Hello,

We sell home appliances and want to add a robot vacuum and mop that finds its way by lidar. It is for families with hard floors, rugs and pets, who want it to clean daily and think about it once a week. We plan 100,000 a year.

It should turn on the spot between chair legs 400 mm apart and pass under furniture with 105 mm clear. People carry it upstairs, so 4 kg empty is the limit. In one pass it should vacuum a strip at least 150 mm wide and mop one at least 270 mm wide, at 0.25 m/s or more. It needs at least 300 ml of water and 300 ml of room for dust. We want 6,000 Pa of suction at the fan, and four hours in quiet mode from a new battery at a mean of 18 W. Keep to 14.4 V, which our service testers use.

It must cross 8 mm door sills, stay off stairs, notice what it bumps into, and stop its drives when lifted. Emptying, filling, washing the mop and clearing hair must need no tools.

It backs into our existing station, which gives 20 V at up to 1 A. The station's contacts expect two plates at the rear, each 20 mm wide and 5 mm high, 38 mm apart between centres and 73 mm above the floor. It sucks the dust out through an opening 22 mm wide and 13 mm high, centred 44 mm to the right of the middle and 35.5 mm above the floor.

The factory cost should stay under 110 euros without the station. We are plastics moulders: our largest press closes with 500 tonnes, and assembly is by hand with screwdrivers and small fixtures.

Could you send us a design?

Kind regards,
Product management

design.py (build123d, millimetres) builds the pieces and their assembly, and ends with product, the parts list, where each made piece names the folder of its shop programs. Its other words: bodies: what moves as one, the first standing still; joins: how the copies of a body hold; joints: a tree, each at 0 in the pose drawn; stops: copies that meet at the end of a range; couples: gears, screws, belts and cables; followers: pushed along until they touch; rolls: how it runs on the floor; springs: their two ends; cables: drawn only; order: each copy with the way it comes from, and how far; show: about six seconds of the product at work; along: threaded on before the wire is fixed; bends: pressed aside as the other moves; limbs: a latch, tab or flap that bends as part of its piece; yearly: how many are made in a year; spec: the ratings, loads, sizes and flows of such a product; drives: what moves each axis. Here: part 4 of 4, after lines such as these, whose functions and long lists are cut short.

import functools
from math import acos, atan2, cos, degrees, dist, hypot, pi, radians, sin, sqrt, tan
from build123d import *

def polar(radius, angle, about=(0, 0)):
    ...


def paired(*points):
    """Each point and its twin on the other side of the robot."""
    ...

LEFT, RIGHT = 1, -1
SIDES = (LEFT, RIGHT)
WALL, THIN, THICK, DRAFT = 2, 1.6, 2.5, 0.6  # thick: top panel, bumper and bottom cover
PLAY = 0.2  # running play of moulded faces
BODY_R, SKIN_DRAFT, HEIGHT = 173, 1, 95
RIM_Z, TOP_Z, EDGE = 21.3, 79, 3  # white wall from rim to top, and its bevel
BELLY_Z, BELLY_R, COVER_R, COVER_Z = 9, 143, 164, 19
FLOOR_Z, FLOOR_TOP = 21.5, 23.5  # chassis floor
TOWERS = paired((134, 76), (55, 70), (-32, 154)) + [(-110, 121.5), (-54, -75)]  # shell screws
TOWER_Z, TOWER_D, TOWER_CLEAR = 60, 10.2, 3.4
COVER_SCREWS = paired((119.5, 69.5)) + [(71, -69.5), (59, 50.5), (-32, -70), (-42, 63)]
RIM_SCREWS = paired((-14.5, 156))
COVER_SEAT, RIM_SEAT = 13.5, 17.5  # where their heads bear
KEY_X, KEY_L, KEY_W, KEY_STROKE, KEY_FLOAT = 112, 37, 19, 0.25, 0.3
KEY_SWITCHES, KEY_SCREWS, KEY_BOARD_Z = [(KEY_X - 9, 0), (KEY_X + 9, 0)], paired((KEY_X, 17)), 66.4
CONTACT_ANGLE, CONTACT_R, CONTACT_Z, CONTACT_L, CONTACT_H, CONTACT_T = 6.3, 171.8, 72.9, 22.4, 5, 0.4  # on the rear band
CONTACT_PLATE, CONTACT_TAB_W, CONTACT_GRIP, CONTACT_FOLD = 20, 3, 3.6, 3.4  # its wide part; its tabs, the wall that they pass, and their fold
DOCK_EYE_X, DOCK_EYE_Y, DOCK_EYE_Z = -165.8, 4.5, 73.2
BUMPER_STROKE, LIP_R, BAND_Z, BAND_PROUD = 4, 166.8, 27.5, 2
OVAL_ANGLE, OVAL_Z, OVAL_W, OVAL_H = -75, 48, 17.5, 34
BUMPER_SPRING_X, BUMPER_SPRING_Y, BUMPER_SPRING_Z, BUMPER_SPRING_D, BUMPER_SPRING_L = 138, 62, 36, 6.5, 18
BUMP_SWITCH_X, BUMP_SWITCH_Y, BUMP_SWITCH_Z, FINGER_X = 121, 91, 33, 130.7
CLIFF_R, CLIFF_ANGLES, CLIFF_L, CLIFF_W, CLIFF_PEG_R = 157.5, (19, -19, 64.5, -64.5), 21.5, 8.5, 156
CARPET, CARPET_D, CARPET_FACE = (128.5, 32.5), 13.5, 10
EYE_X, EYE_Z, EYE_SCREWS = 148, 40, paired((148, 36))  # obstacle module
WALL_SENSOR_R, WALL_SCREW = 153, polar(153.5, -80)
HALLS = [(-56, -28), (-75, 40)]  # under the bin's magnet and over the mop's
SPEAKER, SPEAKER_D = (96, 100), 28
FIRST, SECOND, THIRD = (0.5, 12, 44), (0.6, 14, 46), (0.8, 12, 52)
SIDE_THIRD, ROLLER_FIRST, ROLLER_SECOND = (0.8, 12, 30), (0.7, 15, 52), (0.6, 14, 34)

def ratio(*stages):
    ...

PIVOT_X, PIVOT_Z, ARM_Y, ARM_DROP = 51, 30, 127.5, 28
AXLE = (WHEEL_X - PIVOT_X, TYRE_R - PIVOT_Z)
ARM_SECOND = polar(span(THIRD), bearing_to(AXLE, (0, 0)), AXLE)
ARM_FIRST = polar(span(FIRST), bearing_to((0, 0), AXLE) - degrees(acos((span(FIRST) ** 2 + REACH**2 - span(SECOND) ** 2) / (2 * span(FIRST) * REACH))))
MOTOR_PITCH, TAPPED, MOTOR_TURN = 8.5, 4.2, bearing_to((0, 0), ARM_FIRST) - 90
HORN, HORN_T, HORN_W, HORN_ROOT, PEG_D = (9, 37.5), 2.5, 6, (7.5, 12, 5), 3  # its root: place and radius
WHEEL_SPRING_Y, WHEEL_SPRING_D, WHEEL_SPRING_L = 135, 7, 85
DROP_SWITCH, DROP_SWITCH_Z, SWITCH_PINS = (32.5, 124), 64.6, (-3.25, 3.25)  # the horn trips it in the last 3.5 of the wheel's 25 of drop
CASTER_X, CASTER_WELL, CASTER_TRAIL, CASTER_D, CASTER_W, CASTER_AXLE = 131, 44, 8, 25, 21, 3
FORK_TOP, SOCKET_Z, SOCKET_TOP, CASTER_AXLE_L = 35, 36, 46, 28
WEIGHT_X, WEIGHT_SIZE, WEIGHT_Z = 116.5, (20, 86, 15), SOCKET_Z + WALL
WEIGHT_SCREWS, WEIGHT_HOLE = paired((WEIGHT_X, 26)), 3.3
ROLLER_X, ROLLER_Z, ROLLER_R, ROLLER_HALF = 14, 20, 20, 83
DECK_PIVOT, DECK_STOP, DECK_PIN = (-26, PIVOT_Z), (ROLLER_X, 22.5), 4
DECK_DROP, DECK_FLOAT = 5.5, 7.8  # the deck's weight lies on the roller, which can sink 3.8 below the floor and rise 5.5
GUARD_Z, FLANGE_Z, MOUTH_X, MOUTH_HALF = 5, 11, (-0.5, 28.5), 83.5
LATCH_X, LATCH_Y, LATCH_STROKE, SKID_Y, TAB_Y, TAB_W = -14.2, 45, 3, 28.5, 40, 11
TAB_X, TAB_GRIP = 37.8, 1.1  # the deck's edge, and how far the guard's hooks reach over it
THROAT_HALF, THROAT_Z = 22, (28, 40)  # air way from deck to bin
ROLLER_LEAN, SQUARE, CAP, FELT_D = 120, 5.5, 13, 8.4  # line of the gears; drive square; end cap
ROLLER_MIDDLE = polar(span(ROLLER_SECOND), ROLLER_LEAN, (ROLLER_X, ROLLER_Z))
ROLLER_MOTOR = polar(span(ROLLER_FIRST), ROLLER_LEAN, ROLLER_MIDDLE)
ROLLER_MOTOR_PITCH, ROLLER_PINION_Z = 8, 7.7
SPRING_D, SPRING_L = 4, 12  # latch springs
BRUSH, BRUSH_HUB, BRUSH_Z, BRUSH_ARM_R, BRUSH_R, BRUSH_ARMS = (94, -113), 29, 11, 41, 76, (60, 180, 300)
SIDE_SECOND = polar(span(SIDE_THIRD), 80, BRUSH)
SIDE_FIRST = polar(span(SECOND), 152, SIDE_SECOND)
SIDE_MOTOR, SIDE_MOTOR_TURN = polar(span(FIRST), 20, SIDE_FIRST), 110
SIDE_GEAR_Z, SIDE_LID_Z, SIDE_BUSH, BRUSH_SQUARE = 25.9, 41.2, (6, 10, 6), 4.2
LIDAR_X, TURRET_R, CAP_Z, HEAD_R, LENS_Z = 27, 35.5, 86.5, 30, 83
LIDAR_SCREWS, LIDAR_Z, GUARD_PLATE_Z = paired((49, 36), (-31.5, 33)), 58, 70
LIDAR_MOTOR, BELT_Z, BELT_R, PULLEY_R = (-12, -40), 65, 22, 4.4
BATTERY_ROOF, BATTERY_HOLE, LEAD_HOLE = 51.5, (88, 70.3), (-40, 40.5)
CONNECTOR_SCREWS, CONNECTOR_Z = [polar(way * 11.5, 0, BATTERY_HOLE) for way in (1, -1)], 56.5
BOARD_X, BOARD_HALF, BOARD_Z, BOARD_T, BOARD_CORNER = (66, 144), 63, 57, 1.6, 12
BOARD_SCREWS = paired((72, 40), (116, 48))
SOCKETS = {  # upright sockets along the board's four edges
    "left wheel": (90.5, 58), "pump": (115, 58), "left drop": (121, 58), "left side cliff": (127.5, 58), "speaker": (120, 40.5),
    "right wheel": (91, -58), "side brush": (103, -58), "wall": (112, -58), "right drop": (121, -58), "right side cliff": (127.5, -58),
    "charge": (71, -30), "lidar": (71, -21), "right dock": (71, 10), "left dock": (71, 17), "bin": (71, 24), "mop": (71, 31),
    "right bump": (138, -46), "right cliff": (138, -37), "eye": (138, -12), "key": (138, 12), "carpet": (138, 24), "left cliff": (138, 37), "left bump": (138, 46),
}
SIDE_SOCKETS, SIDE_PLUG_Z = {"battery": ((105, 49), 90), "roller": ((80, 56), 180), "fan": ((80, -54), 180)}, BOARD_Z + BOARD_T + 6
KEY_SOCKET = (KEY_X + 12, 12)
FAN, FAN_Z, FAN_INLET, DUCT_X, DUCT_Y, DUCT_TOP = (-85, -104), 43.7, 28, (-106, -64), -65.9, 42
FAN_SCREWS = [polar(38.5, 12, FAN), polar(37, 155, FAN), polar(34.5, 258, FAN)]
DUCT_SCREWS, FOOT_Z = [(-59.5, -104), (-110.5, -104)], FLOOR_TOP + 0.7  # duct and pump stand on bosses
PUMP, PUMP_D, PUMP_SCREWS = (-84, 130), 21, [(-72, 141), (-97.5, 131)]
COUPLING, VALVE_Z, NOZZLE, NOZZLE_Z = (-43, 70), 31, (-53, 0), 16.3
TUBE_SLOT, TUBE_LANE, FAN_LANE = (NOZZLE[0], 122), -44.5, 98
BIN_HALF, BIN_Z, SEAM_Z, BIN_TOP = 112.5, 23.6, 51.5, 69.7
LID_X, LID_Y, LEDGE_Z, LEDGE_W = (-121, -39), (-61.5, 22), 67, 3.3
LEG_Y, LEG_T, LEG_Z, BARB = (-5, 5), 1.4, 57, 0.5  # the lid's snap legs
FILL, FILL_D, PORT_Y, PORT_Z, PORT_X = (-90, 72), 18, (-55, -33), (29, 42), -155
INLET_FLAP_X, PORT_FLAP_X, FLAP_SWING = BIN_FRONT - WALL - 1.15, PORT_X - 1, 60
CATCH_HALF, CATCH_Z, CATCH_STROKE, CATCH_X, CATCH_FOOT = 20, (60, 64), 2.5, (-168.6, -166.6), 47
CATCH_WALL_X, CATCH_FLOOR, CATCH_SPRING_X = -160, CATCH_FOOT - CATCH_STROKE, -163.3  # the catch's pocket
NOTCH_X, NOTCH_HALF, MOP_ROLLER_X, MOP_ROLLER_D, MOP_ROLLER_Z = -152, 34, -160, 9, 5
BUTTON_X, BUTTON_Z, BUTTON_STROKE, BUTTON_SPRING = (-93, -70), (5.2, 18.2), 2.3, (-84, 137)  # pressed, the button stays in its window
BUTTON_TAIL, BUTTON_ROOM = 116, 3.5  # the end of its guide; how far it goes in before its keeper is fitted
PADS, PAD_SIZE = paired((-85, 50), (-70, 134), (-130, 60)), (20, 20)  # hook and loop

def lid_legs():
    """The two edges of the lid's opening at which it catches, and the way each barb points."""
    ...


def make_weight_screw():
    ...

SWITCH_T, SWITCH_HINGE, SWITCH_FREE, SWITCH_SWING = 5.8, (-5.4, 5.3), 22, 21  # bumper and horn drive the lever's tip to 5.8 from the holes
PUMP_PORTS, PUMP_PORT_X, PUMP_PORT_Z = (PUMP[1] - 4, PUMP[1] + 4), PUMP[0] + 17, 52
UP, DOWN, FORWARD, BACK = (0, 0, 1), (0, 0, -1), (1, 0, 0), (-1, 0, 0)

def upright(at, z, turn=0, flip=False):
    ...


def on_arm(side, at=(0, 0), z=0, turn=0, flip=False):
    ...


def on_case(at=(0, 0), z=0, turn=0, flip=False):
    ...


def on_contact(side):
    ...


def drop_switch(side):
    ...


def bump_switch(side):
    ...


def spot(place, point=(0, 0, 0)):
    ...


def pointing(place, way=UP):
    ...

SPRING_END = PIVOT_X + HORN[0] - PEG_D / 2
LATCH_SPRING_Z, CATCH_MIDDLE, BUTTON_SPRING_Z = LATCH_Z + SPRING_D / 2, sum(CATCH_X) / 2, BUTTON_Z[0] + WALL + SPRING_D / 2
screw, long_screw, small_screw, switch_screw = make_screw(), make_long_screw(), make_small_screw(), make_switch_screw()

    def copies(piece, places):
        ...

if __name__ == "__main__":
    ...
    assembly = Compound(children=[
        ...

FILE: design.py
        *copies(screw, [upright(at, EYE_Z + WALL) for at in EYE_SCREWS]),  # Module screw
        *copies(screw, [upright(at, TOWER_Z - WALL, flip=True) for at in TOWERS]),  # Shell screw
        *copies(screw, [upright(at, COVER_SEAT, flip=True) for at in COVER_SCREWS] + [upright(at, RIM_SEAT, flip=True) for at in RIM_SCREWS]),  # Cover screw
        *copies(long_screw, [upright(at, FAN_Z + 5) for at in FAN_SCREWS] + [upright(at, LIDAR_Z + 2 * WALL) for at in LIDAR_SCREWS]),  # Long screw
        *copies(make_weight_screw(), [upright(at, WEIGHT_Z + WEIGHT_SIZE[2]) for at in WEIGHT_SCREWS]),  # Weight screw
        *copies(small_screw, [upright(WALL_SCREW, FLOOR_TOP + 1.5)] + [upright(at, KEY_BOARD_Z, flip=True) for at in KEY_SCREWS]),  # Small screw
        *copies(small_screw, [upright(at, FOOT_Z + WALL) for at in DUCT_SCREWS + PUMP_SCREWS]),  # Small screw
        *copies(small_screw, [upright(at, BOARD_Z + BOARD_T) for at in BOARD_SCREWS]),  # Small screw
        *copies(small_screw, [upright(at, CONNECTOR_Z + WALL) for at in CONNECTOR_SCREWS]),  # Small screw
        *copies(switch_screw, [upright(at, DROP_SWITCH_Z + SWITCH_T) for at in paired((DROP_SWITCH[0], DROP_SWITCH[1] + SWITCH_PINS[0]))]),  # Switch screw
        *copies(switch_screw, [upright(at, BUMP_SWITCH_Z + SWITCH_T) for at in paired((BUMP_SWITCH_X, BUMP_SWITCH_Y + SWITCH_PINS[0]))]),  # Switch screw
    ])


def made(material, finish, *names, **more):
    return {name: {"folder": name.lower().replace(" ", "_"), "material": material, "finish": finish, **more} for name in names}


def unit(bought, *parts):
    """The pieces (name, material, finish, grams) of one bought unit."""
    return {name: {"bought": bought, "material": material, "finish": finish, "grams": grams} for name, material, finish, grams in parts}


def stock(bought, *names):
    return {name: {"bought": bought} for name in names}


def motor(bought, name, grams, rotor_grams, pitch, thread=(2.5, 0.45)):
    """A motor's can, with two tapped holes in its face, and its rotor."""
    parts = unit(f"{bought}, knurled shaft", (name, "steel", "zinc steel", grams), (f"{name} rotor", "steel", "steel", rotor_grams))
    parts[name]["threads"] = [{"male": False, "d": thread[0], "pitch": thread[1], "from": [x, 0, 0], "to": [x, 0, -TAPPED]} for x in (pitch, -pitch)]
    return parts


def numbers(name, first, last):
    return [f"{name}-{k}" for k in range(first, last + 1)]


def one(*names, copy=1):
    return [f"{name}-{copy}" for name in names]


def hinge(name, on, at, axis, **more):
    return {"name": name, "type": "hinge", "on": on, "moves": name, "at": list(at), "axis": list(axis), **more}


def slide(name, on, at, axis, travel, **more):
    return {"name": name, "type": "slide", "on": on, "moves": name, "at": list(at), "axis": list(axis), "range": [0, travel], **more}


def geared(follows, drive, stage, *between):
    return {"follows": follows, "drive": drive, "ratio": -ratio(stage), "between": list(between)}


def put(names, way=UP, travel=60, **more):
    return {"put": [names] if isinstance(names, str) else list(names), "from": list(way), "travel": travel, **more}


def guided(name, *moves):
    return {"put": [name], "path": [list(move) for move in moves]}


def group(name, first, *steps):
    return {"group": name, "steps": [{"put": [first] if isinstance(first, str) else first}, *steps]}


WHITE, BLACK, SMOKED, NATURAL = "#f4f4f5 plastic", "#1c1c1d plastic", "#3c3c3e smoked plastic", "#ece8dc plastic"
Y_AXIS, LEFTWARD, RIGHTWARD = (0, 1, 0), (0, 1, 0), (0, -1, 0)
HANDS = [(1, LEFT, "left"), (2, RIGHT, "right")]  # copy number, side, word
HOOK_TAPES = [*numbers("Cloth pad", 1, len(PADS)), "Hem strip-1"]

pieces = {
    **made(
        "ABS", BLACK, "Chassis", "Bottom cover", "Bumper strip", "Left wheel housing", "Right wheel housing", "Wheel hub", "Brush deck",
        "Brush guard", "Roller gear case", "Roller gear cover", "Side gear case", "Fan duct", "Exhaust duct",
    ),
    **made("PA6", BLACK, "Side gear lid"),
    **made("PC-ABS", WHITE, "Upper shell", "Bumper"),
    **made("ABS", WHITE, "Top panel", "Key", "Turret guard"),
    **made("PC", "#0b0b0d plastic", "Front window"),  # black to the eye, clear to infrared
    **made("PA6-GF30", BLACK, "Left arm", "Right arm", "Left arm cover", "Right arm cover"),
    **made("acetal (POM)", NATURAL, "First gear", "Wheel gear", "Side brush gear", "Roller middle gear"),
    **made("PA6", NATURAL, "Motor pinion", "Second gear", "Roller pinion", "Roller gear"),
    **made("acetal (POM)", BLACK, "Caster fork", "Caster roller", "Guard latch", "Latch slider", "Roller cap", "Mop roller"),
    **made("ABS", "#8d8f92 plastic", "Roller tube", "Roller drive end", "Roller idle end", "Bin catch"),
    **made("PC", "#4a4a4c plastic", "Left mop button", "Right mop button"),
    **made("PC", SMOKED, "Bin tub", "Bin top", "Bin lid", "Mop carrier", "Button keeper"),
    **made("TPE", "#262626 rubber", "Tyre"),
    **made("TPU", "#1f1f20 rubber", "Side brush"),
    **made("TPE", "#27b5ef rubber", "Roller fins"),
    **made("rubber EPDM", "black rubber", "Scraper", "Inlet flap", "Port flap", "Fan seal"),
    **made("silicone", "#77797c rubber", "Bellows", "Fill plug"),
    **made("foam", "black foam", "Duct gasket", "Exhaust gasket", "Inlet gasket", "Lid gasket", "Filter gasket"),
    **made("foam", "black foam", "Duct pad", "Filter foam", "Muffler", "Battery pad"),
    **made("felt", "grey felt", "Felt ring"),
    **made("fabric", "#4b4b4c fabric", "Mop cloth"),
    **made("cold-heading steel C10C", "zinc steel", "Caster stem"),
    **made("mild steel S235", "zinc steel", "Counterweight"),
    **made("brass C260", "nickel", "Charging contact"),
    **made("stainless steel 304", "stainless steel", "Wheel spring", "Bumper spring", "Latch spring", "Button spring"),
    **made("FR4", "green", "Main board", "Key board"),
    **motor("brushed DC motor 370, 12 V 4 W, 5600 rpm, 22 mN m at stall, with Hall encoder", "Wheel motor", 52, 2, MOTOR_PITCH, (3, 0.5)),
    **motor("brushed DC motor RS-385, 12 V 11 W, 9500 rpm, 50 mN m at stall", "Roller motor", 75, 1.6, ROLLER_MOTOR_PITCH),
    **motor("brushed DC motor 500, 12 V 3 W, 6200 rpm, 12 mN m at stall", "Side motor", 44, 0.7, MOTOR_PITCH),
    **unit(
        "triangulation lidar 5 V 2 W with motor and belt", ("Lidar base", "ABS", BLACK, 62), ("Lidar head", "ABS", "#141415 plastic", 70),
        ("Lidar motor", "steel", "zinc steel", 22), ("Lidar pulley", "brass", "brass", 3), ("Lidar belt", "rubber", "black rubber", 1),
    ),
    **unit(
        "brushless motor with centrifugal blower, 14.4 V 50 W, 6000 Pa, 36000 rpm, with driver", ("Blower", "PC-ABS", BLACK, 150),
        ("Impeller", "PC", NATURAL, 30),
    ),
    **unit("rubber grommet 3 x 7.4 x 5 with steel spacer sleeve", ("Fan mount", "rubber", "black rubber", 0.2)),
    **unit("diaphragm water pump 5 V 1 W with check valve", ("Pump", "PP", NATURAL, 32)),
    **unit("self-closing cross-slit valve, silicone, for a 7 mm hole", ("Tank valve", "silicone", "#77797c rubber", 0.2)),
    **unit("hose elbow 3 mm with snap foot at the side", ("Tank coupling", "ABS", NATURAL, 0.4)),
    **unit("hose elbow 3 mm with snap foot on top", ("Drip nozzle", "ABS", NATURAL, 0.3)),
    **unit("battery connector with three sprung contacts, 10 A", ("Battery connector", "PA6", BLACK, 2)),
    **unit("lithium-ion pack 4S2P of 18650 cells, 14.4 V 5200 mAh, with protection and thermistor", ("Battery", "steel", "#2f62b5 plastic", 400)),
    **unit(
        "lever microswitch 13 x 6, 1 A, lever free at 9.5 and operating at 7.6 +-0.8 from the holes", ("Switch case", "pbt", "black plastic", 0.5),
        ("Switch lever", "stainless steel 301", "stainless steel", 0.1),
    ),
    **unit("tactile switch 6 x 6 x 5, surface mount, 1.6 N", ("Tact switch", "pa6", "black plastic", 0.25), ("Tact button", "pom", "grey plastic", 0.03)),
    **unit("infrared cliff sensor 3.3 V", ("Cliff sensor", "PC", "#101012 plastic", 2)),
    **unit(
        "ultrasonic carpet sensor 300 kHz in a rubber boot", ("Carpet sensor", "aluminium", "black paint", 3),
        ("Carpet sensor boot", "rubber", "black rubber", 1),
    ),
    **unit("infrared wall sensor 3.3 V", ("Wall sensor", "PC", "#101012 plastic", 6)),
    **unit("line-laser obstacle module 5 V 1 W, with a pair of infrared receivers for the station's beacon", ("Obstacle module", "PC", BLACK, 22)),
    **unit("Hall switch 3.3 V", ("Hall sensor", "PA6", BLACK, 0.5)),
    **unit("infrared receiver 38 kHz 3.3 V", ("Dock receiver", "PC", "#101012 plastic", 0.2)),
    **unit("voice loudspeaker 28 mm, 8 ohm, 1 W", ("Speaker", "steel", "zinc steel", 6)),
    **unit("pleated HEPA filter, frame 66 x 40 x 10, with pull tab", ("Filter", "paper", "white paper", 9)),
    **unit("nylon bristle tuft 0.15 mm", ("Bristle tuft", "PA6", "#1a1a1a plastic", 0.15)),
    **unit("hook-and-loop pad 20 x 20, self-adhesive", ("Cloth pad", "fabric", "grey fabric", 0.3)),
    **unit("hook-and-loop strip 260 x 8, self-adhesive", ("Hem strip", "fabric", "grey fabric", 1.5)),
    **unit("sintered bronze bush 6 x 10 x 6", ("Side brush bush", "sintered bronze", "bronze", 2)),
    **unit("hardened pin 2 x 13, knurled at one end", ("Gear pin", "steel", "steel", 0.32)),
    **unit("hardened pin 2 x 16, knurled at one end", ("Side gear pin", "steel", "steel", 0.4)),
    **unit("stainless pin 4 x 12, knurled at one end", ("Roller pin", "stainless steel 304", "stainless steel", 1.2)),
    **unit("stainless pin 3 x 28", ("Caster axle", "stainless steel 304", "stainless steel", 1.6)),
    **unit("stainless pin 2 x 12", ("Mop roller pin", "stainless steel 304", "stainless steel", 0.3)),
    **unit("countersunk tapping screw 2.2 x 8", ("Countersunk screw", "steel", "zinc steel", 0.2)),
    **stock("TAPPING 2.9x9.5", "Wheel screw", "Module screw", "Shell screw", "Cover screw"),
    **stock("TAPPING 2.9x13", "Long screw"),
    **stock("TAPPING 2.9x22", "Weight screw"),
    **stock("TAPPING 2.2x6.5", "Small screw"),
    **stock("TAPPING 1.7x10", "Switch screw"),
    **stock("ISO7045 M2.5x5", "Motor screw"),  # both motor screws have a locking patch
    **stock("ISO7045 M3x5", "Wheel motor screw"),
    **stock("BEARING 688", "Axle bearing inner", "Axle bearing outer"),
    **stock("BEARING 6800", "Drive bearing inner", "Drive bearing outer"),
    **stock("BEARING 684", "Idle bearing inner", "Idle bearing outer"),
    **stock("DIN6799 3.2", "Stem clip"),
    **stock("MAGNET 6x3", "Magnet"),
}
pieces["Countersunk screw"]["threads"] = [{"male": True, "d": 2.2, "pitch": -1, "from": [0, 0, -1], "to": [0, 0, -8]}]
pieces["Bristle tuft"]["flexible"] = True
pieces["Charging contact"]["set"] = True
pieces["Cover screw"]["finish"] = "blackened steel"

bodies = {
    "frame": ["Chassis-1"],
    "bumper": [*one("Bumper", "Bumper strip", "Front window"), *numbers("Countersunk screw", 10, 17)],
    "caster": one("Caster fork", "Caster stem", "Caster axle", "Stem clip"),
    "caster roller": ["Caster roller-1"],
    "deck": [
        *one("Brush deck", "Brush guard", "Scraper", "Roller gear case", "Roller gear cover", "Roller motor", "Roller cap"),
        *one("Drive bearing outer", "Idle bearing outer"), "Gear pin-5", *numbers("Latch spring", 1, 2),
        *numbers("Motor screw", 1, 2), *numbers("Countersunk screw", 7, 9), *numbers("Module screw", 1, 2),
    ],
    "roller": [
        *one("Roller tube", "Roller fins", "Roller drive end", "Roller idle end", "Roller pin", "Roller gear", "Drive bearing inner", "Idle bearing inner"),
        *numbers("Felt ring", 1, 2),
    ],
    "roller middle gear": ["Roller middle gear-1"],
    "roller rotor": one("Roller motor rotor", "Roller pinion"),
    "side brush": [*one("Side brush", "Side brush gear"), *numbers("Bristle tuft", 1, 3)],
    "side second gear": ["Second gear-3"],
    "side first gear": ["First gear-3"],
    "side rotor": ["Side motor rotor-1", "Motor pinion-3"],
    "lidar": ["Lidar head-1"],
    "lidar rotor": ["Lidar pulley-1"],
    "fan": ["Impeller-1"],
    "key": ["Key-1", *numbers("Tact button", 1, 2)],
    "bin": [
        *one("Bin tub", "Bin top", "Lid gasket", "Inlet flap", "Port flap", "Filter", "Filter foam", "Fill plug", "Tank valve", "Magnet"),
        *one("Inlet gasket", "Filter gasket"), "Latch spring-3",
    ],
    "bin catch": ["Bin catch-1"],
    "bin lid": ["Bin lid-1"],
    "mop": [
        *one("Mop carrier", "Mop cloth", "Mop roller pin"), "Magnet-2", *HOOK_TAPES, *numbers("Button spring", 1, 2), *numbers("Button keeper", 1, 2),
    ],
    "mop roller": ["Mop roller-1"],
}

joins = [
    ["Top panel-1", "Upper shell-1", "snap"],
    ["Front window-1", "Bumper-1", "weld"],
    ["Caster stem-1", "Caster fork-1", "press"],
    ["Caster axle-1", "Caster fork-1", "snap"],
    ["Scraper-1", "Brush guard-1", "glue"],
    ["Bellows-1", "Chassis-1", "snap"],
    ["Drive bearing outer-1", "Roller gear case-1", "press"],
    ["Drive bearing inner-1", "Roller gear-1", "press"],
    ["Idle bearing outer-1", "Roller cap-1", "press"],
    ["Idle bearing inner-1", "Roller pin-1", "press"],
    ["Gear pin-5", "Roller gear case-1", "press"],
    ["Roller pinion-1", "Roller motor rotor-1", "press"],
    ["Roller fins-1", "Roller tube-1", "overmould"],
    ["Roller drive end-1", "Roller tube-1", "glue"],
    ["Roller idle end-1", "Roller tube-1", "glue"],
    ["Roller pin-1", "Roller idle end-1", "press"],
    ["Felt ring-1", "Roller drive end-1", "glue"],
    ["Felt ring-2", "Roller idle end-1", "glue"],
    ["Motor pinion-3", "Side motor rotor-1", "press"],
    ["Side brush-1", "Side brush gear-1", "snap"],
    *[[name, "Side gear case-1", "press"] for name in ("Side gear pin-1", "Side gear pin-2", "Side brush bush-1")],
    *[["Side brush-1", name, "overmould"] for name in numbers("Bristle tuft", 1, 3)],
    ["Duct gasket-1", "Fan duct-1", "glue"],
    ["Fan seal-1", "Fan duct-1", "glue"],
    ["Battery pad-1", "Bottom cover-1", "glue"],
    *[[name, "Exhaust duct-1", "glue"] for name in one("Blower", "Muffler", "Exhaust gasket")],
    *[[name, "Chassis-1", "glue"] for name in (*one("Duct pad", "Speaker"), "Battery pad-2")],
    *[[name, "Chassis-1", "snap"] for name in (*numbers("Cliff sensor", 1, 4), *numbers("Hall sensor", 1, 2))],
    *[[name, "Chassis-1", "snap"] for name in one("Carpet sensor boot", "Tank coupling", "Drip nozzle")],
    *[[name, "Upper shell-1", "stake"] for name in numbers("Charging contact", 1, 2)],
    *[[name, "Upper shell-1", "glue"] for name in numbers("Dock receiver", 1, 2)],
    *[[name, "Key board-1", "solder"] for name in numbers("Tact switch", 1, 2)],
    *[[name, "Blower-1", "snap"] for name in numbers("Fan mount", 1, 3)],
    ["Bin top-1", "Bin tub-1", "weld"],
    ["Lid gasket-1", "Bin top-1", "glue"],
    ["Fill plug-1", "Bin top-1", "snap"],
    ["Tank valve-1", "Bin tub-1", "snap"],
    *[[name, "Bin tub-1", "glue"] for name in one("Inlet flap", "Port flap", "Inlet gasket")],
    ["Filter gasket-1", "Filter-1", "glue"],
    *[[name, "Bin tub-1", "rests"] for name in one("Filter", "Filter foam")],
    ["Magnet-1", "Bin tub-1", "glue"],
    ["Magnet-2", "Mop carrier-1", "glue"],
    ["Mop roller pin-1", "Mop carrier-1", "snap"],
    *[[name, other, how] for name in HOOK_TAPES for other, how in (("Mop carrier-1", "glue"), ("Mop cloth-1", "sew"))],
]

LEG_SWING = 3.5
legs = [
    {
        "name": f"{end} lid leg", "of": "Bin lid-1", "box": [[x - 2, LEG_Y[0] - 0.5, LEG_Z - 3], [x + 2, LEG_Y[1] + 0.5, LEDGE_Z]],
        "at": [x - way * LEG_T / 2, 0, LEDGE_Z], "axis": [0, way, 0], "range": [0, LEG_SWING],
    }
    for end, (x, way) in zip(("rear", "front"), lid_legs())
]

joints = [
    slide("bumper", "frame", (BODY_R, 0, OVAL_Z), BACK, BUMPER_STROKE),  # it also swings a degree either way
    hinge("caster", "frame", (CASTER_X, 0, SOCKET_Z + 5), UP),
    hinge("caster roller", "caster", (CASTER_X - CASTER_TRAIL, 0, CASTER_D / 2), Y_AXIS),
    hinge("deck", "frame", (DECK_PIVOT[0], 0, DECK_PIVOT[1]), RIGHTWARD, range=[-DECK_DROP, DECK_FLOAT], holds_by="load", lifted=True),
    hinge("roller", "deck", (ROLLER_X, 0, ROLLER_Z), Y_AXIS),
    hinge("roller middle gear", "deck", spot(on_case(ROLLER_MIDDLE, 7)), Y_AXIS),
    hinge("roller rotor", "deck", spot(on_case(ROLLER_MOTOR)), Y_AXIS),
    hinge("side brush", "frame", (*BRUSH, FLOOR_Z), UP),
    hinge("side second gear", "frame", (*SIDE_SECOND, SIDE_GEAR_Z + 5), UP),
    hinge("side first gear", "frame", (*SIDE_FIRST, SIDE_GEAR_Z + 10), UP),
    hinge("side rotor", "frame", (*SIDE_MOTOR, SIDE_LID_Z), UP),
    hinge("lidar", "frame", (LIDAR_X, 0, BELT_Z), UP),
    hinge("lidar rotor", "frame", (*LIDAR_MOTOR, LIDAR_Z), UP),
    hinge("fan", "frame", (*FAN, FAN_Z + 20), DOWN),
    slide("key", "frame", (KEY_X, 0, TOP_Z), DOWN, KEY_STROKE),  # pressed at one end, it rocks onto that switch alone
    slide("bin", "frame", (-100, 0, SEAM_Z), BACK, 140, comes_out=True, after={"bin catch": CATCH_STROKE}),
    slide("bin catch", "bin", (CATCH_MIDDLE, 0, SEAM_Z), DOWN, CATCH_STROKE),
    slide(
        "bin lid", "bin", (sum(LID_X) / 2, sum(LID_Y) / 2, BIN_TOP), UP, 20, comes_out=True, holds_by="hand",
        after={"bin catch": CATCH_STROKE, "bin": 140, **{leg["name"]: LEG_SWING for leg in legs}},
    ),
    slide("mop", "frame", (-100, 0, BELLY_Z), BACK, 135, comes_out=True, after={"left mop button": BUTTON_STROKE, "right mop button": BUTTON_STROKE}),
    hinge("mop roller", "mop", (MOP_ROLLER_X, 0, MOP_ROLLER_Z), Y_AXIS),
]
couples = [
    geared("roller middle gear", "roller", ROLLER_SECOND, "Roller middle gear-1", "Roller gear-1"),
    geared("roller rotor", "roller middle gear", ROLLER_FIRST, "Roller pinion-1", "Roller middle gear-1"),
    geared("side second gear", "side brush", SIDE_THIRD, "Second gear-3", "Side brush gear-1"),
    geared("side first gear", "side second gear", SECOND, "First gear-3", "Second gear-3"),
    geared("side rotor", "side first gear", FIRST, "Motor pinion-3", "First gear-3"),
    {"follows": "lidar rotor", "drive": "lidar", "between": ["Lidar pulley-1", "Lidar head-1"], "belt": "Lidar belt-1"},
]
stops = [
    {"joint": "bumper", "at": 0, "between": ["Bumper strip-1", "Chassis-1"]},
    {"joint": "bumper", "at": BUMPER_STROKE, "between": ["Bumper strip-1", "Chassis-1"]},
    {"joint": "deck", "at": -DECK_DROP, "between": ["Brush deck-1", "Chassis-1"]},
    {"joint": "deck", "at": DECK_FLOAT, "between": ["Brush deck-1", "Right wheel housing-1"]},
    {"joint": "bin catch", "at": 0, "between": ["Bin catch-1", "Bin top-1"]},
    {"joint": "bin catch", "at": CATCH_STROKE, "between": ["Bin catch-1", "Bin tub-1"]},
]
springs = [{"copy": "Latch spring-3", "from": ["bin", [CATCH_SPRING_X, 0, CATCH_FLOOR]], "to": ["bin catch", [CATCH_SPRING_X, 0, CATCH_FLOOR + SPRING_L]]}]
followers, wheel_groups = [], []
drives = [
    {"joint": "roller", "by": one("Roller motor", "Roller motor rotor"), "rated": 0.06, "peak": 0.34, "speed": 5550},
    {"joint": "side brush", "by": one("Side motor", "Side motor rotor"), "rated": 0.04, "peak": 0.26, "speed": 1040},
    {"joint": "lidar", "by": one("Lidar motor", "Lidar pulley"), "rated": 0.003, "peak": 0.01, "speed": 1800},
    {"joint": "fan", "by": one("Blower", "Impeller"), "rated": 0.01, "peak": 0.02, "speed": 216000},
]

for k, side, hand in HANDS:
    arm, wheel, second, first, rotor = (f"{hand} {name}" for name in ("arm", "wheel", "second gear", "first gear", "rotor"))
    case, cover, housing, button = one(*[f"{hand.capitalize()} {name}" for name in ("arm", "arm cover", "wheel housing", "mop button")])
    pins, motor_screws = numbers("Gear pin", 2 * k - 1, 2 * k), numbers("Wheel motor screw", 2 * k - 1, 2 * k)
    cover_screws = numbers("Countersunk screw", 3 * k - 2, 3 * k)
    outboard, inboard, spring_z = (0, side, 0), (0, -side, 0), PIVOT_Z + HORN[1]
    bodies.update({
        arm: [case, cover, *one("Wheel motor", "Axle bearing outer", copy=k), *pins, *motor_screws, *cover_screws],
        wheel: one("Wheel hub", "Tyre", "Wheel gear", "Axle bearing inner", "Wheel screw", copy=k),
        second: [f"Second gear-{k}"],
        first: [f"First gear-{k}"],
        rotor: one("Wheel motor rotor", "Motor pinion", copy=k),
        f"{hand} drop lever": [f"Switch lever-{k}"],
        f"{hand} bump lever": [f"Switch lever-{k + 2}"],
        f"{hand} guard latch": one("Guard latch", "Latch slider", copy=k),
        f"{hand} mop button": [button],
    })
    joins += [
        [f"Tyre-{k}", f"Wheel hub-{k}", "overmould"],
        [f"Motor pinion-{k}", f"Wheel motor rotor-{k}", "press"],
        [f"Axle bearing inner-{k}", f"Wheel gear-{k}", "press"],
        [f"Latch slider-{k}", f"Guard latch-{k}", "weld"],
        [f"Button keeper-{k}", "Mop carrier-1", "weld"],
        *[[name, case, "press"] for name in (*pins, f"Axle bearing outer-{k}")],
    ]
    joints += [
        hinge(arm, "frame", spot(on_arm(side)), RIGHTWARD, range=[0, ARM_DROP], lifted=True),
        hinge(wheel, arm, spot(on_arm(side, AXLE)), Y_AXIS),
        hinge(second, arm, spot(on_arm(side, ARM_SECOND, 7)), Y_AXIS),
        hinge(first, arm, spot(on_arm(side, ARM_FIRST, 7)), Y_AXIS),
        hinge(rotor, arm, spot(on_arm(side)), Y_AXIS),
        hinge(
            f"{hand} drop lever", "frame", spot(drop_switch(side), (*SWITCH_HINGE, SWITCH_T / 2)), pointing(drop_switch(side), DOWN),
            range=[0, SWITCH_SWING],
        ),
        hinge(
            f"{hand} bump lever", "frame", spot(bump_switch(side), (*SWITCH_HINGE, SWITCH_T / 2)), pointing(bump_switch(side), DOWN),
            range=[0, SWITCH_SWING],
        ),
        slide(f"{hand} guard latch", "deck", (LATCH_X, side * LATCH_Y, LATCH_SPRING_Z), inboard, LATCH_STROKE),
        slide(f"{hand} mop button", "mop", (BUTTON_SPRING[0], side * BUTTON_SPRING[1], BUTTON_SPRING_Z), inboard, BUTTON_STROKE),
    ]
    couples += [
        geared(second, wheel, THIRD, f"Second gear-{k}", f"Wheel gear-{k}"),
        geared(first, second, SECOND, f"First gear-{k}", f"Second gear-{k}"),
        geared(rotor, first, FIRST, f"Motor pinion-{k}", f"First gear-{k}"),
    ]
    stops += [{"joint": arm, "at": at, "between": [case, housing]} for at in (0, ARM_DROP)]
    stops += [{"joint": f"{hand} guard latch", "at": at, "between": [f"Guard latch-{k}", "Brush guard-1"]} for at in (0, LATCH_STROKE)]
    stops += [{"joint": f"{hand} mop button", "at": at, "between": [button, other]} for at, other in ((0, "Mop carrier-1"), (BUTTON_STROKE, f"Button keeper-{k}"))]
    followers += [
        {"joint": f"{hand} drop lever", "between": [f"Switch lever-{k}", case], "toward": -1},
        {"joint": f"{hand} bump lever", "between": [f"Switch lever-{k + 2}", "Bumper-1"], "toward": -1},
    ]
    springs += [
        {
            "copy": f"Wheel spring-{k}", "from": [arm, [SPRING_END, side * WHEEL_SPRING_Y, spring_z]],
            "to": ["frame", [SPRING_END - WHEEL_SPRING_L, side * WHEEL_SPRING_Y, spring_z]],
        },
        {
            "copy": f"Bumper spring-{k}", "from": ["frame", [BUMPER_SPRING_X, side * BUMPER_SPRING_Y, BUMPER_SPRING_Z]],
            "to": ["bumper", [BUMPER_SPRING_X + BUMPER_SPRING_L, side * BUMPER_SPRING_Y, BUMPER_SPRING_Z]],
        },
        {
            "copy": f"Latch spring-{k}", "from": [f"{hand} guard latch", [LATCH_X, side * LATCH_Y, LATCH_SPRING_Z]],
            "to": ["deck", [LATCH_X, side * (LATCH_Y - SPRING_L), LATCH_SPRING_Z]],
        },
        {
            "copy": f"Button spring-{k}", "from": ["mop", [BUTTON_SPRING[0], side * BUTTON_SPRING[1], BUTTON_SPRING_Z]],
            "to": [f"{hand} mop button", [BUTTON_SPRING[0], side * (BUTTON_SPRING[1] + SPRING_L - 1), BUTTON_SPRING_Z]],
        },
    ]
    drives += [{"joint": wheel, "by": one("Wheel motor", "Wheel motor rotor", copy=k), "rated": 0.2, "peak": 0.83, "speed": 490}]
    wheel_groups += [
        group(wheel, f"Wheel hub-{k}", put(f"Tyre-{k}", outboard)),
        group(
            arm, case,
            put(one("Axle bearing inner", "Axle bearing outer", copy=k), inboard),
            put(one("Wheel motor", "Wheel motor rotor", copy=k), inboard),
            put([*motor_screws, *pins, f"Motor pinion-{k}"], outboard),
            put(one("First gear", "Wheel gear", copy=k), outboard),
            put(f"Second gear-{k}", outboard),
            put(cover, outboard),
            put(cover_screws, outboard),
            put(f"@{wheel}", inboard),
            put(f"Wheel screw-{k}", inboard),
        ),
    ]

order = [
    *wheel_groups,
    group("caster roller", "Caster roller-1", put("Caster axle-1", LEFTWARD)),
    group("caster", "Caster fork-1", put("Caster stem-1"), put("@caster roller", DOWN)),
    group(
        "roller drive", "Roller gear case-1",
        put(one("Drive bearing inner", "Drive bearing outer"), LEFTWARD),
        put(one("Roller motor", "Roller motor rotor"), RIGHTWARD),
        put([*numbers("Motor screw", 1, 2), "Gear pin-5", "Roller gear-1", "Roller pinion-1"], LEFTWARD),
        put("Roller middle gear-1", LEFTWARD),
        put("Roller gear cover-1", LEFTWARD),
        put(numbers("Countersunk screw", 7, 9), LEFTWARD),
    ),
    group(
        "roller", "Roller tube-1", put("Roller fins-1", LEFTWARD, 170),
        put("Roller drive end-1", LEFTWARD), put("Felt ring-1", LEFTWARD),
        put("Roller idle end-1", RIGHTWARD), put(["Felt ring-2", "Roller pin-1"], RIGHTWARD),
        put(one("Idle bearing inner", "Idle bearing outer"), RIGHTWARD), put("Roller cap-1", RIGHTWARD),
    ),
    group("guard", "Brush guard-1", put("Scraper-1", DOWN), put(numbers("Latch spring", 1, 2))),
    group(
        "deck", "Brush deck-1",
        put("@roller drive", LEFTWARD), put(numbers("Module screw", 1, 2), LEFTWARD),
        guided("@roller", (0, -4.3, 0), (0, 0, -60)),
        guided("@guard", (TAB_GRIP + PLAY, 0, 0), (0, 0, -40)),
        *[guided(f"Guard latch-{k}", (0, -side * LATCH_STROKE, 0), (0, 0, 60)) for k, side, _ in HANDS],
        put(numbers("Latch slider", 1, 2), DOWN),
    ),
    group("side motor", "Side gear lid-1", put(one("Side motor", "Side motor rotor")), put([*numbers("Motor screw", 3, 4), "Motor pinion-3"], DOWN)),
    group(
        "side drive", "Side gear case-1", put([*numbers("Side gear pin", 1, 2), "Side brush bush-1"]), put("Side brush gear-1"), put("Second gear-3"),
        put("First gear-3"), put("@side motor"),
    ),
    group("side brush", numbers("Bristle tuft", 1, 3), put("Side brush-1")),
    group("duct", "Fan duct-1", put("Duct gasket-1", LEFTWARD), put("Fan seal-1")),
    group("exhaust", "Exhaust duct-1", put("Muffler-1", RIGHTWARD), put("Exhaust gasket-1", RIGHTWARD)),
    group("blower", one("Blower", "Impeller"), put(numbers("Fan mount", 1, 3)), put("@exhaust", RIGHTWARD)),
    group("key board", "Key board-1", put(one("Tact switch", "Tact button")), put(one("Tact switch", "Tact button", copy=2))),
    group(
        "shell", "Upper shell-1", *[put(f"Charging contact-{k}", pointing(on_contact(side), DOWN), 20) for k, side, _ in HANDS],
        put(numbers("Dock receiver", 1, 2), BACK), put("@key board", DOWN, 80), put(numbers("Small screw", 2, 3), DOWN),
    ),
    group("bumper", "Bumper-1", put("Front window-1", BACK)),
    group("filter", "Filter-1", put("Filter gasket-1", RIGHTWARD)),
    group("cover", "Bottom cover-1", put("Battery pad-1")),
    group(
        "bin", "Bin tub-1",
        put(one("Tank valve", "Inlet gasket"), FORWARD), put("Port flap-1", BACK), guided("Inlet flap-1", (-3, 0, 0), (0, 0, 50)),
        put(["Magnet-1", "Latch spring-3"]), put("Bin catch-1"), put("Bin top-1"),
        put("Filter foam-1"), put("@filter"), put(one("Lid gasket", "Fill plug")), put("Bin lid-1"),
    ),
    group("mop roller", "Mop roller-1", put("Mop roller pin-1", LEFTWARD)),
    group(
        "mop", "Mop carrier-1",
        *[guided(f"{hand.capitalize()} mop button-1", (0, -side * BUTTON_ROOM, 0), (0, 0, 30)) for _, side, hand in HANDS],
        put([*numbers("Button spring", 1, 2), *numbers("Button keeper", 1, 2), "Magnet-2"]),
        put("@mop roller", DOWN), put(HOOK_TAPES, DOWN), put("Mop cloth-1", DOWN),
    ),
    group(
        "robot", "Chassis-1",
        put("@caster", DOWN), put("Stem clip-1", BACK, 12),
        put([*numbers("Cliff sensor", 1, 4), *numbers("Hall sensor", 1, 2), "Drip nozzle-1", "Battery pad-2"], DOWN),
        put(one("Carpet sensor", "Carpet sensor boot"), DOWN),
        put("@deck", travel=90), put("Bellows-1", BACK, 30),
        put(["@left arm", "@right arm"], travel=90),
        put(one("Left wheel housing", "Right wheel housing")), put(numbers("Module screw", 3, 8)),
        *[put(one("Switch case", "Switch lever", copy=k)) for k in range(1, 5)], put(numbers("Switch screw", 1, 4)),
        put([*numbers("Wheel spring", 1, 2), *numbers("Bumper spring", 1, 2)]),
        put("@side drive"), put("Duct pad-1"), put("@duct"),
        put(one("Pump", "Tank coupling", "Speaker", "Counterweight", "Wall sensor", "Obstacle module", "Battery connector")),
        put([*numbers("Module screw", 9, 13), *numbers("Small screw", 4, 7), *numbers("Small screw", 12, 13), "Small screw-1", *numbers("Weight screw", 1, 2)]),
        put("@blower"), put(numbers("Long screw", 1, 3)),
        put("Main board-1"), put(numbers("Small screw", 8, 11)),
        put(one("Lidar base", "Lidar head", "Lidar motor", "Lidar pulley", "Lidar belt")), put("Turret guard-1"), put(numbers("Long screw", 4, 7)),
        put("@shell", travel=90), put(numbers("Shell screw", 1, len(TOWERS)), DOWN),
        put("Key-1"), put("Top panel-1"),
        put("@bumper", FORWARD, 180), put("Bumper strip-1", DOWN), put(numbers("Countersunk screw", 10, 17), DOWN),
        put("Battery-1", DOWN), put("@cover", DOWN), put(numbers("Cover screw", 1, 8), DOWN),
        put("@side brush", DOWN),
    ),
    group("robot with bin", "@bin", put("@robot", FORWARD, 145, aside={"Bin catch-1": [0, 0, -CATCH_STROKE]})),
    {"put": ["@mop"]},
    put("@robot with bin", FORWARD, 140, aside={"Left mop button-1": [0, -BUTTON_STROKE, 0], "Right mop button-1": [0, BUTTON_STROKE, 0]}),
]


def core(d, finish, points, radius, ends_on):
    """One wire, jacket or tube through its corners. Its last point may lie on a body that moves."""
    ways = [(b - a).normalized() for a, b in zip(points, points[1:])]
    through = [(points[0], ways[0])]
    for corner, before, after in zip(points[1:], ways, ways[1:]):
        setback = radius * tan(radians(before.get_angle(after)) / 2)
        through += [(corner - before * setback, before), (corner + after * setback, after)]
    if ends_on != "frame":
        through.pop()  # the last bend hangs free
    return {"d": d, "finish": finish, "through": [["frame", list(at), list(way)] for at, way in through] + [[ends_on, list(points[-1]), list(ways[-1])]]}


def lead(d, finishes, *corners, across=FORWARD, ends_on="frame"):
    """Cores side by side, one for each finish, bent on 3.3 diameters."""
    points = [Vector(corner) for corner in corners]
    ways = [(b - a).normalized() for a, b in zip(points, points[1:])]
    side = Vector(across)
    mitres = [side]
    for before, after in zip(ways, ways[1:]):
        middle = (before + after).normalized()
        mitres.append(side - before * side.dot(middle) / before.dot(middle))
        side = mitres[-1] - after * mitres[-1].dot(after)
    offsets = [(k - (len(finishes) - 1) / 2) * d for k in range(len(finishes))]
    runs = [[point + mitre * offset for point, mitre in zip(points, [*mitres, side])] for offset in offsets]
    return [core(d, finish, run, 3.3 * d, ends_on) for finish, run in zip(finishes, runs)]


def plugged(socket, d, finishes, height, *corners, pin=0, **more):
    """A lead that rises from its socket on the main board to that height. Corners (x, y) stay at the height."""
    x, y = SOCKETS[socket]
    row = FORWARD if abs(y) > 48 else LEFTWARD
    return lead(d, finishes, (x, y + pin, BOARD_Z + BOARD_T), (x, y + pin, height), *[(*corner, height)[:3] for corner in corners], across=row, **more)


def sideways(socket, d, finishes, *corners, **more):
    """A lead that leaves a socket which lies on its side."""
    at, way = SIDE_SOCKETS[socket]
    corners = [(*corner, SIDE_PLUG_Z)[:3] for corner in (at, *corners)]
    return lead(d, finishes, (*at, BOARD_Z + BOARD_T), *corners, across=(*polar(1, way - 90), 0), **more)


def down_to(x, y, z):
    return (x, y), (x, y, z)


RED, DARK, PALE, CLEAR_TUBE = ["#b3261e plastic"], ["#202022 plastic"], ["#d9d9d4 plastic"], ["#e6edee rubber"]
TWIN, SENSOR, SERIAL = RED + DARK, RED + DARK + PALE, RED + DARK + 2 * PALE
ROLLER_TAB, SIDE_TAB = polar(9.1, ROLLER_LEAN - 90, ROLLER_MOTOR), polar(10.6, SIDE_MOTOR_TURN, SIDE_MOTOR)
HALL_Z = FLOOR_Z - 1.5
SOLDER = {side: spot(on_contact(side), (2 - CONTACT_L / 2, 0, CONTACT_GRIP + CONTACT_T)) for side in SIDES}

# Supply rails
#   BATT    14.4 V (12 to 16.8), 8 A peak: the protected pack, by its connector and the "battery" lead (plus, thermistor, minus), to fuse F1
#   DOCK    20 V, 1 A: the station, by the two contacts, the "charge" leads and a fuse, to the stand-alone charger (0.85 A, 16.8 V)
#   VMOT    BATT behind switch Q1, which the microcontroller holds on: it cuts the drives at the pause key or a wheel that hangs free,
#           and pulses the brushed motors so that they get a mean of 12 V at most
#   SYSTEM  DOCK, or BATT behind the power latch, which the start key closes and the microcontroller holds or lets go
#   5V      2 A: step-down converter from SYSTEM, for pump, amplifier, the roller's gate driver and, behind a switch, lidar and obstacle module
#   3V3     two regulators of 0.8 A from 5V: one for microcontroller, gyroscope, encoders and sensors, one for the navigation computer
# Loads, each on the lead named after its socket; the fan's and the encoders' signal cores share one jacket
#   left wheel, right wheel   motor on an H-bridge DRV8870 (VMOT, 1.3 A at stall), encoder on two timer inputs; 6 cores, AWG 26
#   roller                    low-side MOSFET with gate driver, flyback diode, and a shunt that tells a jam (VMOT, 4.3 A at stall); 2 cores, AWG 22
#   side brush, pump          MOSFET and diode, from VMOT (0.8 A at stall, resettable fuse) and 5V (0.2 A); 2 cores, AWG 26
#   fan                       VMOT (3.5 A) to the blower's own driver, with speed command and tachometer; 4 cores, AWG 22
#   lidar, eye                5V and a serial line each to the navigation computer; 4 cores, AWG 28
#   cliff (4), wall, carpet   3V3 and an analogue input each; 3 cores, AWG 30
#   dock (2), bin, mop        3V3 and a digital input each; 3 cores, AWG 30
#   bump (2), drop (2), key   contacts to ground on digital inputs; 2 cores (key: 4), AWG 30
#   speaker                   amplifier on 5V; 2 cores, AWG 30
# The shell's leads (key, charge, dock) have loops of 100 mm and more, so that it is held clear above the board while they are plugged in.
cables = [
    *sideways("battery", 1.8, RED + PALE + DARK, (105, 87), (BATTERY_HOLE[0], 87), *down_to(*BATTERY_HOLE, CONNECTOR_Z + WALL)),
    *sideways(
        "roller", 1.3, TWIN, (54, 56), (40, 46, 67), (22, 46, 67), (14, 38, 63), (ROLLER_TAB[0], 38, ROLLER_TAB[1] + 6), (ROLLER_TAB[0], 48.7, ROLLER_TAB[1]),
        ends_on="deck",
    ),
    *plugged("side brush", 1, TWIN, 71, *down_to(*SIDE_TAB, SIDE_LID_Z + THIN + 22)),
    *sideways("fan", 1.3, TWIN + PALE, (54, -54), (0, -57, 70), (-40, -FAN_LANE, 70), (-60, -FAN_LANE, FAN_Z + 24), (FAN[0] + 15.8, -FAN_LANE, FAN_Z + 24)),
    *plugged("pump", 0.9, TWIN, 72.5, (114, 89), (58, 144.5), *down_to(-58, 144.5, 36), (*polar(PUMP_D / 2 - 0.5, 30, PUMP), 36)),
    *plugged("lidar", 0.8, SERIAL, 66, *down_to(59.2, -24, 48), (LIDAR_X + 22, -15, 48), (LIDAR_X + 22, -15, LIDAR_Z - 4)),
    *plugged("eye", 0.8, SERIAL, 69, *down_to(EYE_X + 4, -12, EYE_Z + 23)),
    *plugged(
        "key", 0.7, SERIAL, 73, (146, KEY_SOCKET[1]), (146, 56), (132, 56), (132, KEY_SOCKET[1]), *down_to(*KEY_SOCKET, KEY_BOARD_Z + BOARD_T),
    ),
    *plugged("carpet", 0.7, SENSOR, 66, *down_to(146.2, 24, 48), (*CARPET, 36), (*CARPET, FLOOR_TOP + 3)),
    *plugged("wall", 0.7, SENSOR, 72.5, (112, -92), (58, -144.5), *down_to(*polar(WALL_SENSOR_R + 0.8, OVAL_ANGLE), 58)),
    *plugged("speaker", 0.8, TWIN, 64, (112.5, 50), (112.5, 93), *down_to(*SPEAKER, FLOOR_TOP + 7)),
    *plugged("charge", 1.3, RED, 73.4, (122, -31), (122, -43), (62, -43), (48, -37), (-130, -37), (-150, SOLDER[RIGHT][1]), SOLDER[RIGHT], pin=-1.25),
    *plugged(
        "charge", 1.3, DARK, 73.4, (123.5, -29), (123.5, -44.5), (61.5, -44.5), (47.5, -38.5), (-50, -38.5), (-100, -38.5, 71.8),
        (-150, SOLDER[LEFT][1], 71.8), (*SOLDER[LEFT][:2], 71.8), pin=1.25,
    ),
    *plugged(
        "bin", 0.7, SENSOR, 63.5, (57, 42.5), *down_to(LEAD_HOLE[0] + 1.5, 42.5, HALL_Z), (LEAD_HOLE[0] - 2, -10, HALL_Z),
        (HALLS[0][0] + 4.5, HALLS[0][1] + 3, HALL_Z),
    ),
    *plugged("mop", 0.7, SENSOR, 63.5, (58, 44), *down_to(LEAD_HOLE[0] - 1, 44, HALL_Z), (HALLS[1][0] + 4.5, HALLS[1][1], HALL_Z)),
    *lead(
        4, CLEAR_TUBE, (COUPLING[0], COUPLING[1] + 8, VALVE_Z), (COUPLING[0], 85, VALVE_Z), (TUBE_LANE, 105, PUMP_PORT_Z),
        (TUBE_LANE, PUMP_PORTS[0], PUMP_PORT_Z), (PUMP_PORT_X, PUMP_PORTS[0], PUMP_PORT_Z),
    ),
    *lead(
        4, CLEAR_TUBE, (PUMP_PORT_X, PUMP_PORTS[1], PUMP_PORT_Z), (NOZZLE[0], PUMP_PORTS[1], PUMP_PORT_Z), (NOZZLE[0], 126, NOZZLE_Z),
        (NOZZLE[0], NOZZLE[1] + 8, NOZZLE_Z),
    ),
]
for _, side, hand in HANDS:
    front_cliff, side_cliff = (polar(CLIFF_PEG_R, side * angle) for angle in CLIFF_ANGLES[::2])
    cables += [
        *plugged(
            f"{hand} wheel", 1.2, TWIN + PALE, 70, *down_to(PIVOT_X + 4, side * 81, PIVOT_Z + 7), (PIVOT_X + 4, side * (ARM_Y - 33.3), PIVOT_Z + 7),
            ends_on=f"{hand} arm",
        ),
        *plugged(
            f"{hand} drop", 0.8, DARK + PALE, 67.5, (118, side * 97), (DROP_SWITCH[0] - 4, side * 106), (DROP_SWITCH[0] - 4, side * (DROP_SWITCH[1] - 5.3)),
        ),
        *plugged(
            f"{hand} dock", 0.7, SENSOR, DOCK_EYE_Z + 0.75 * (side == RIGHT), (88, 27), (126, 27), (126, 38), (-100, 38), (-150, side * DOCK_EYE_Y),
            (DOCK_EYE_X, side * DOCK_EYE_Y),
        ),
        *plugged(f"{hand} bump", 0.8, DARK + PALE, 65, *down_to(BUMP_SWITCH_X - 3.5, side * BUMP_SWITCH_Y, BUMP_SWITCH_Z + 3.5)),
        *plugged(f"{hand} cliff", 0.7, SENSOR, 69, *down_to(*front_cliff, FLOOR_TOP + 3)),
        *plugged(
            f"{hand} side cliff", 0.7, SENSOR, 70, (125, side * 96), (96, side * 122, 50), (84, side * 133.5, 46), (79, side * 134.5, 25.8),
            (*polar(1.7, side * (CLIFF_ANGLES[2] - 90), side_cliff), 25.8),
        ),
    ]

product = {
    "name": "Lidar robot vacuum and mop",
    "yearly": 100000,
    "pieces": pieces,
    "bodies": bodies,
    "joins": joins,
    "joints": joints,
    "stops": stops,
    "couples": couples,
    "followers": followers,
    "bends": [["Bristle tuft-2", name] for name in one("Tyre", "Wheel hub", copy=2)],  # the wheel brushes the bristles aside when it drops
    "limbs": [
        *legs,
        # suction opens the flaps: the robot's own fan the inlet, the station's the emptying port
        {
            "name": "inlet flap", "of": "Inlet flap-1", "box": [[-30, 20, -1], [30, THROAT_Z[1] + 1, 2]], "at": [INLET_FLAP_X, 0, THROAT_Z[1] + 1],
            "axis": list(Y_AXIS), "range": [0, FLAP_SWING],
        },
        {
            "name": "port flap", "of": "Port flap-1", "box": [[-70, 20, -1], [-20, PORT_Z[1] + 1, 2]], "at": [PORT_FLAP_X, 0, PORT_Z[1] + 1],
            "axis": list(Y_AXIS), "range": [0, FLAP_SWING],
        },
    ],
    "springs": springs,
    "drives": drives,
    "rolls": {"along": [1, 0, 0], "wheels": [["left wheel", "Tyre-1"], ["right wheel", "Tyre-2"], ["caster roller", "Caster roller-1"]]},
    "cables": cables,
    "order": order,
    "show": [
        {"move": {"key": KEY_STROKE}, "seconds": 0.3},
        {"move": {"key": 0, "lidar": 360, "fan": 720, "inlet flap": FLAP_SWING}, "seconds": 0.7},
        {"move": {"roll": 300, "lidar": 1800, "side brush": 1440, "roller": 2880, "fan": 5400}, "seconds": 3, "steady": True},
        {"move": {"bumper": BUMPER_STROKE, "deck": DECK_FLOAT}, "seconds": 0.4},
        {"move": {"bumper": 0, "deck": 0, "caster": 180}, "seconds": 0.5},
        {"move": {"roll": 150, "lidar": 2520, "side brush": 2160, "roller": 4320, "fan": 8100}, "seconds": 1.5, "steady": True},
    ],
    "spec": {
        "size": [350, 350, HEIGHT], "grams": 3300, "volts": 14.4, "watts": 18, "run_hours": 4,
        "flows": [
            {"of": "air", "bar": 0.06, "in": [MOUTH_X[1] - 2, 0, GUARD_Z + 1], "out": [*FAN, DUCT_TOP - 5], "open": {"inlet flap": FLAP_SWING}},
            {"of": "water", "bar": 0.01, "in": [*FILL, SEAM_Z], "out": [COUPLING[0], COUPLING[1] + 7, VALVE_Z], "bore": 1.5},
        ],
    },
}
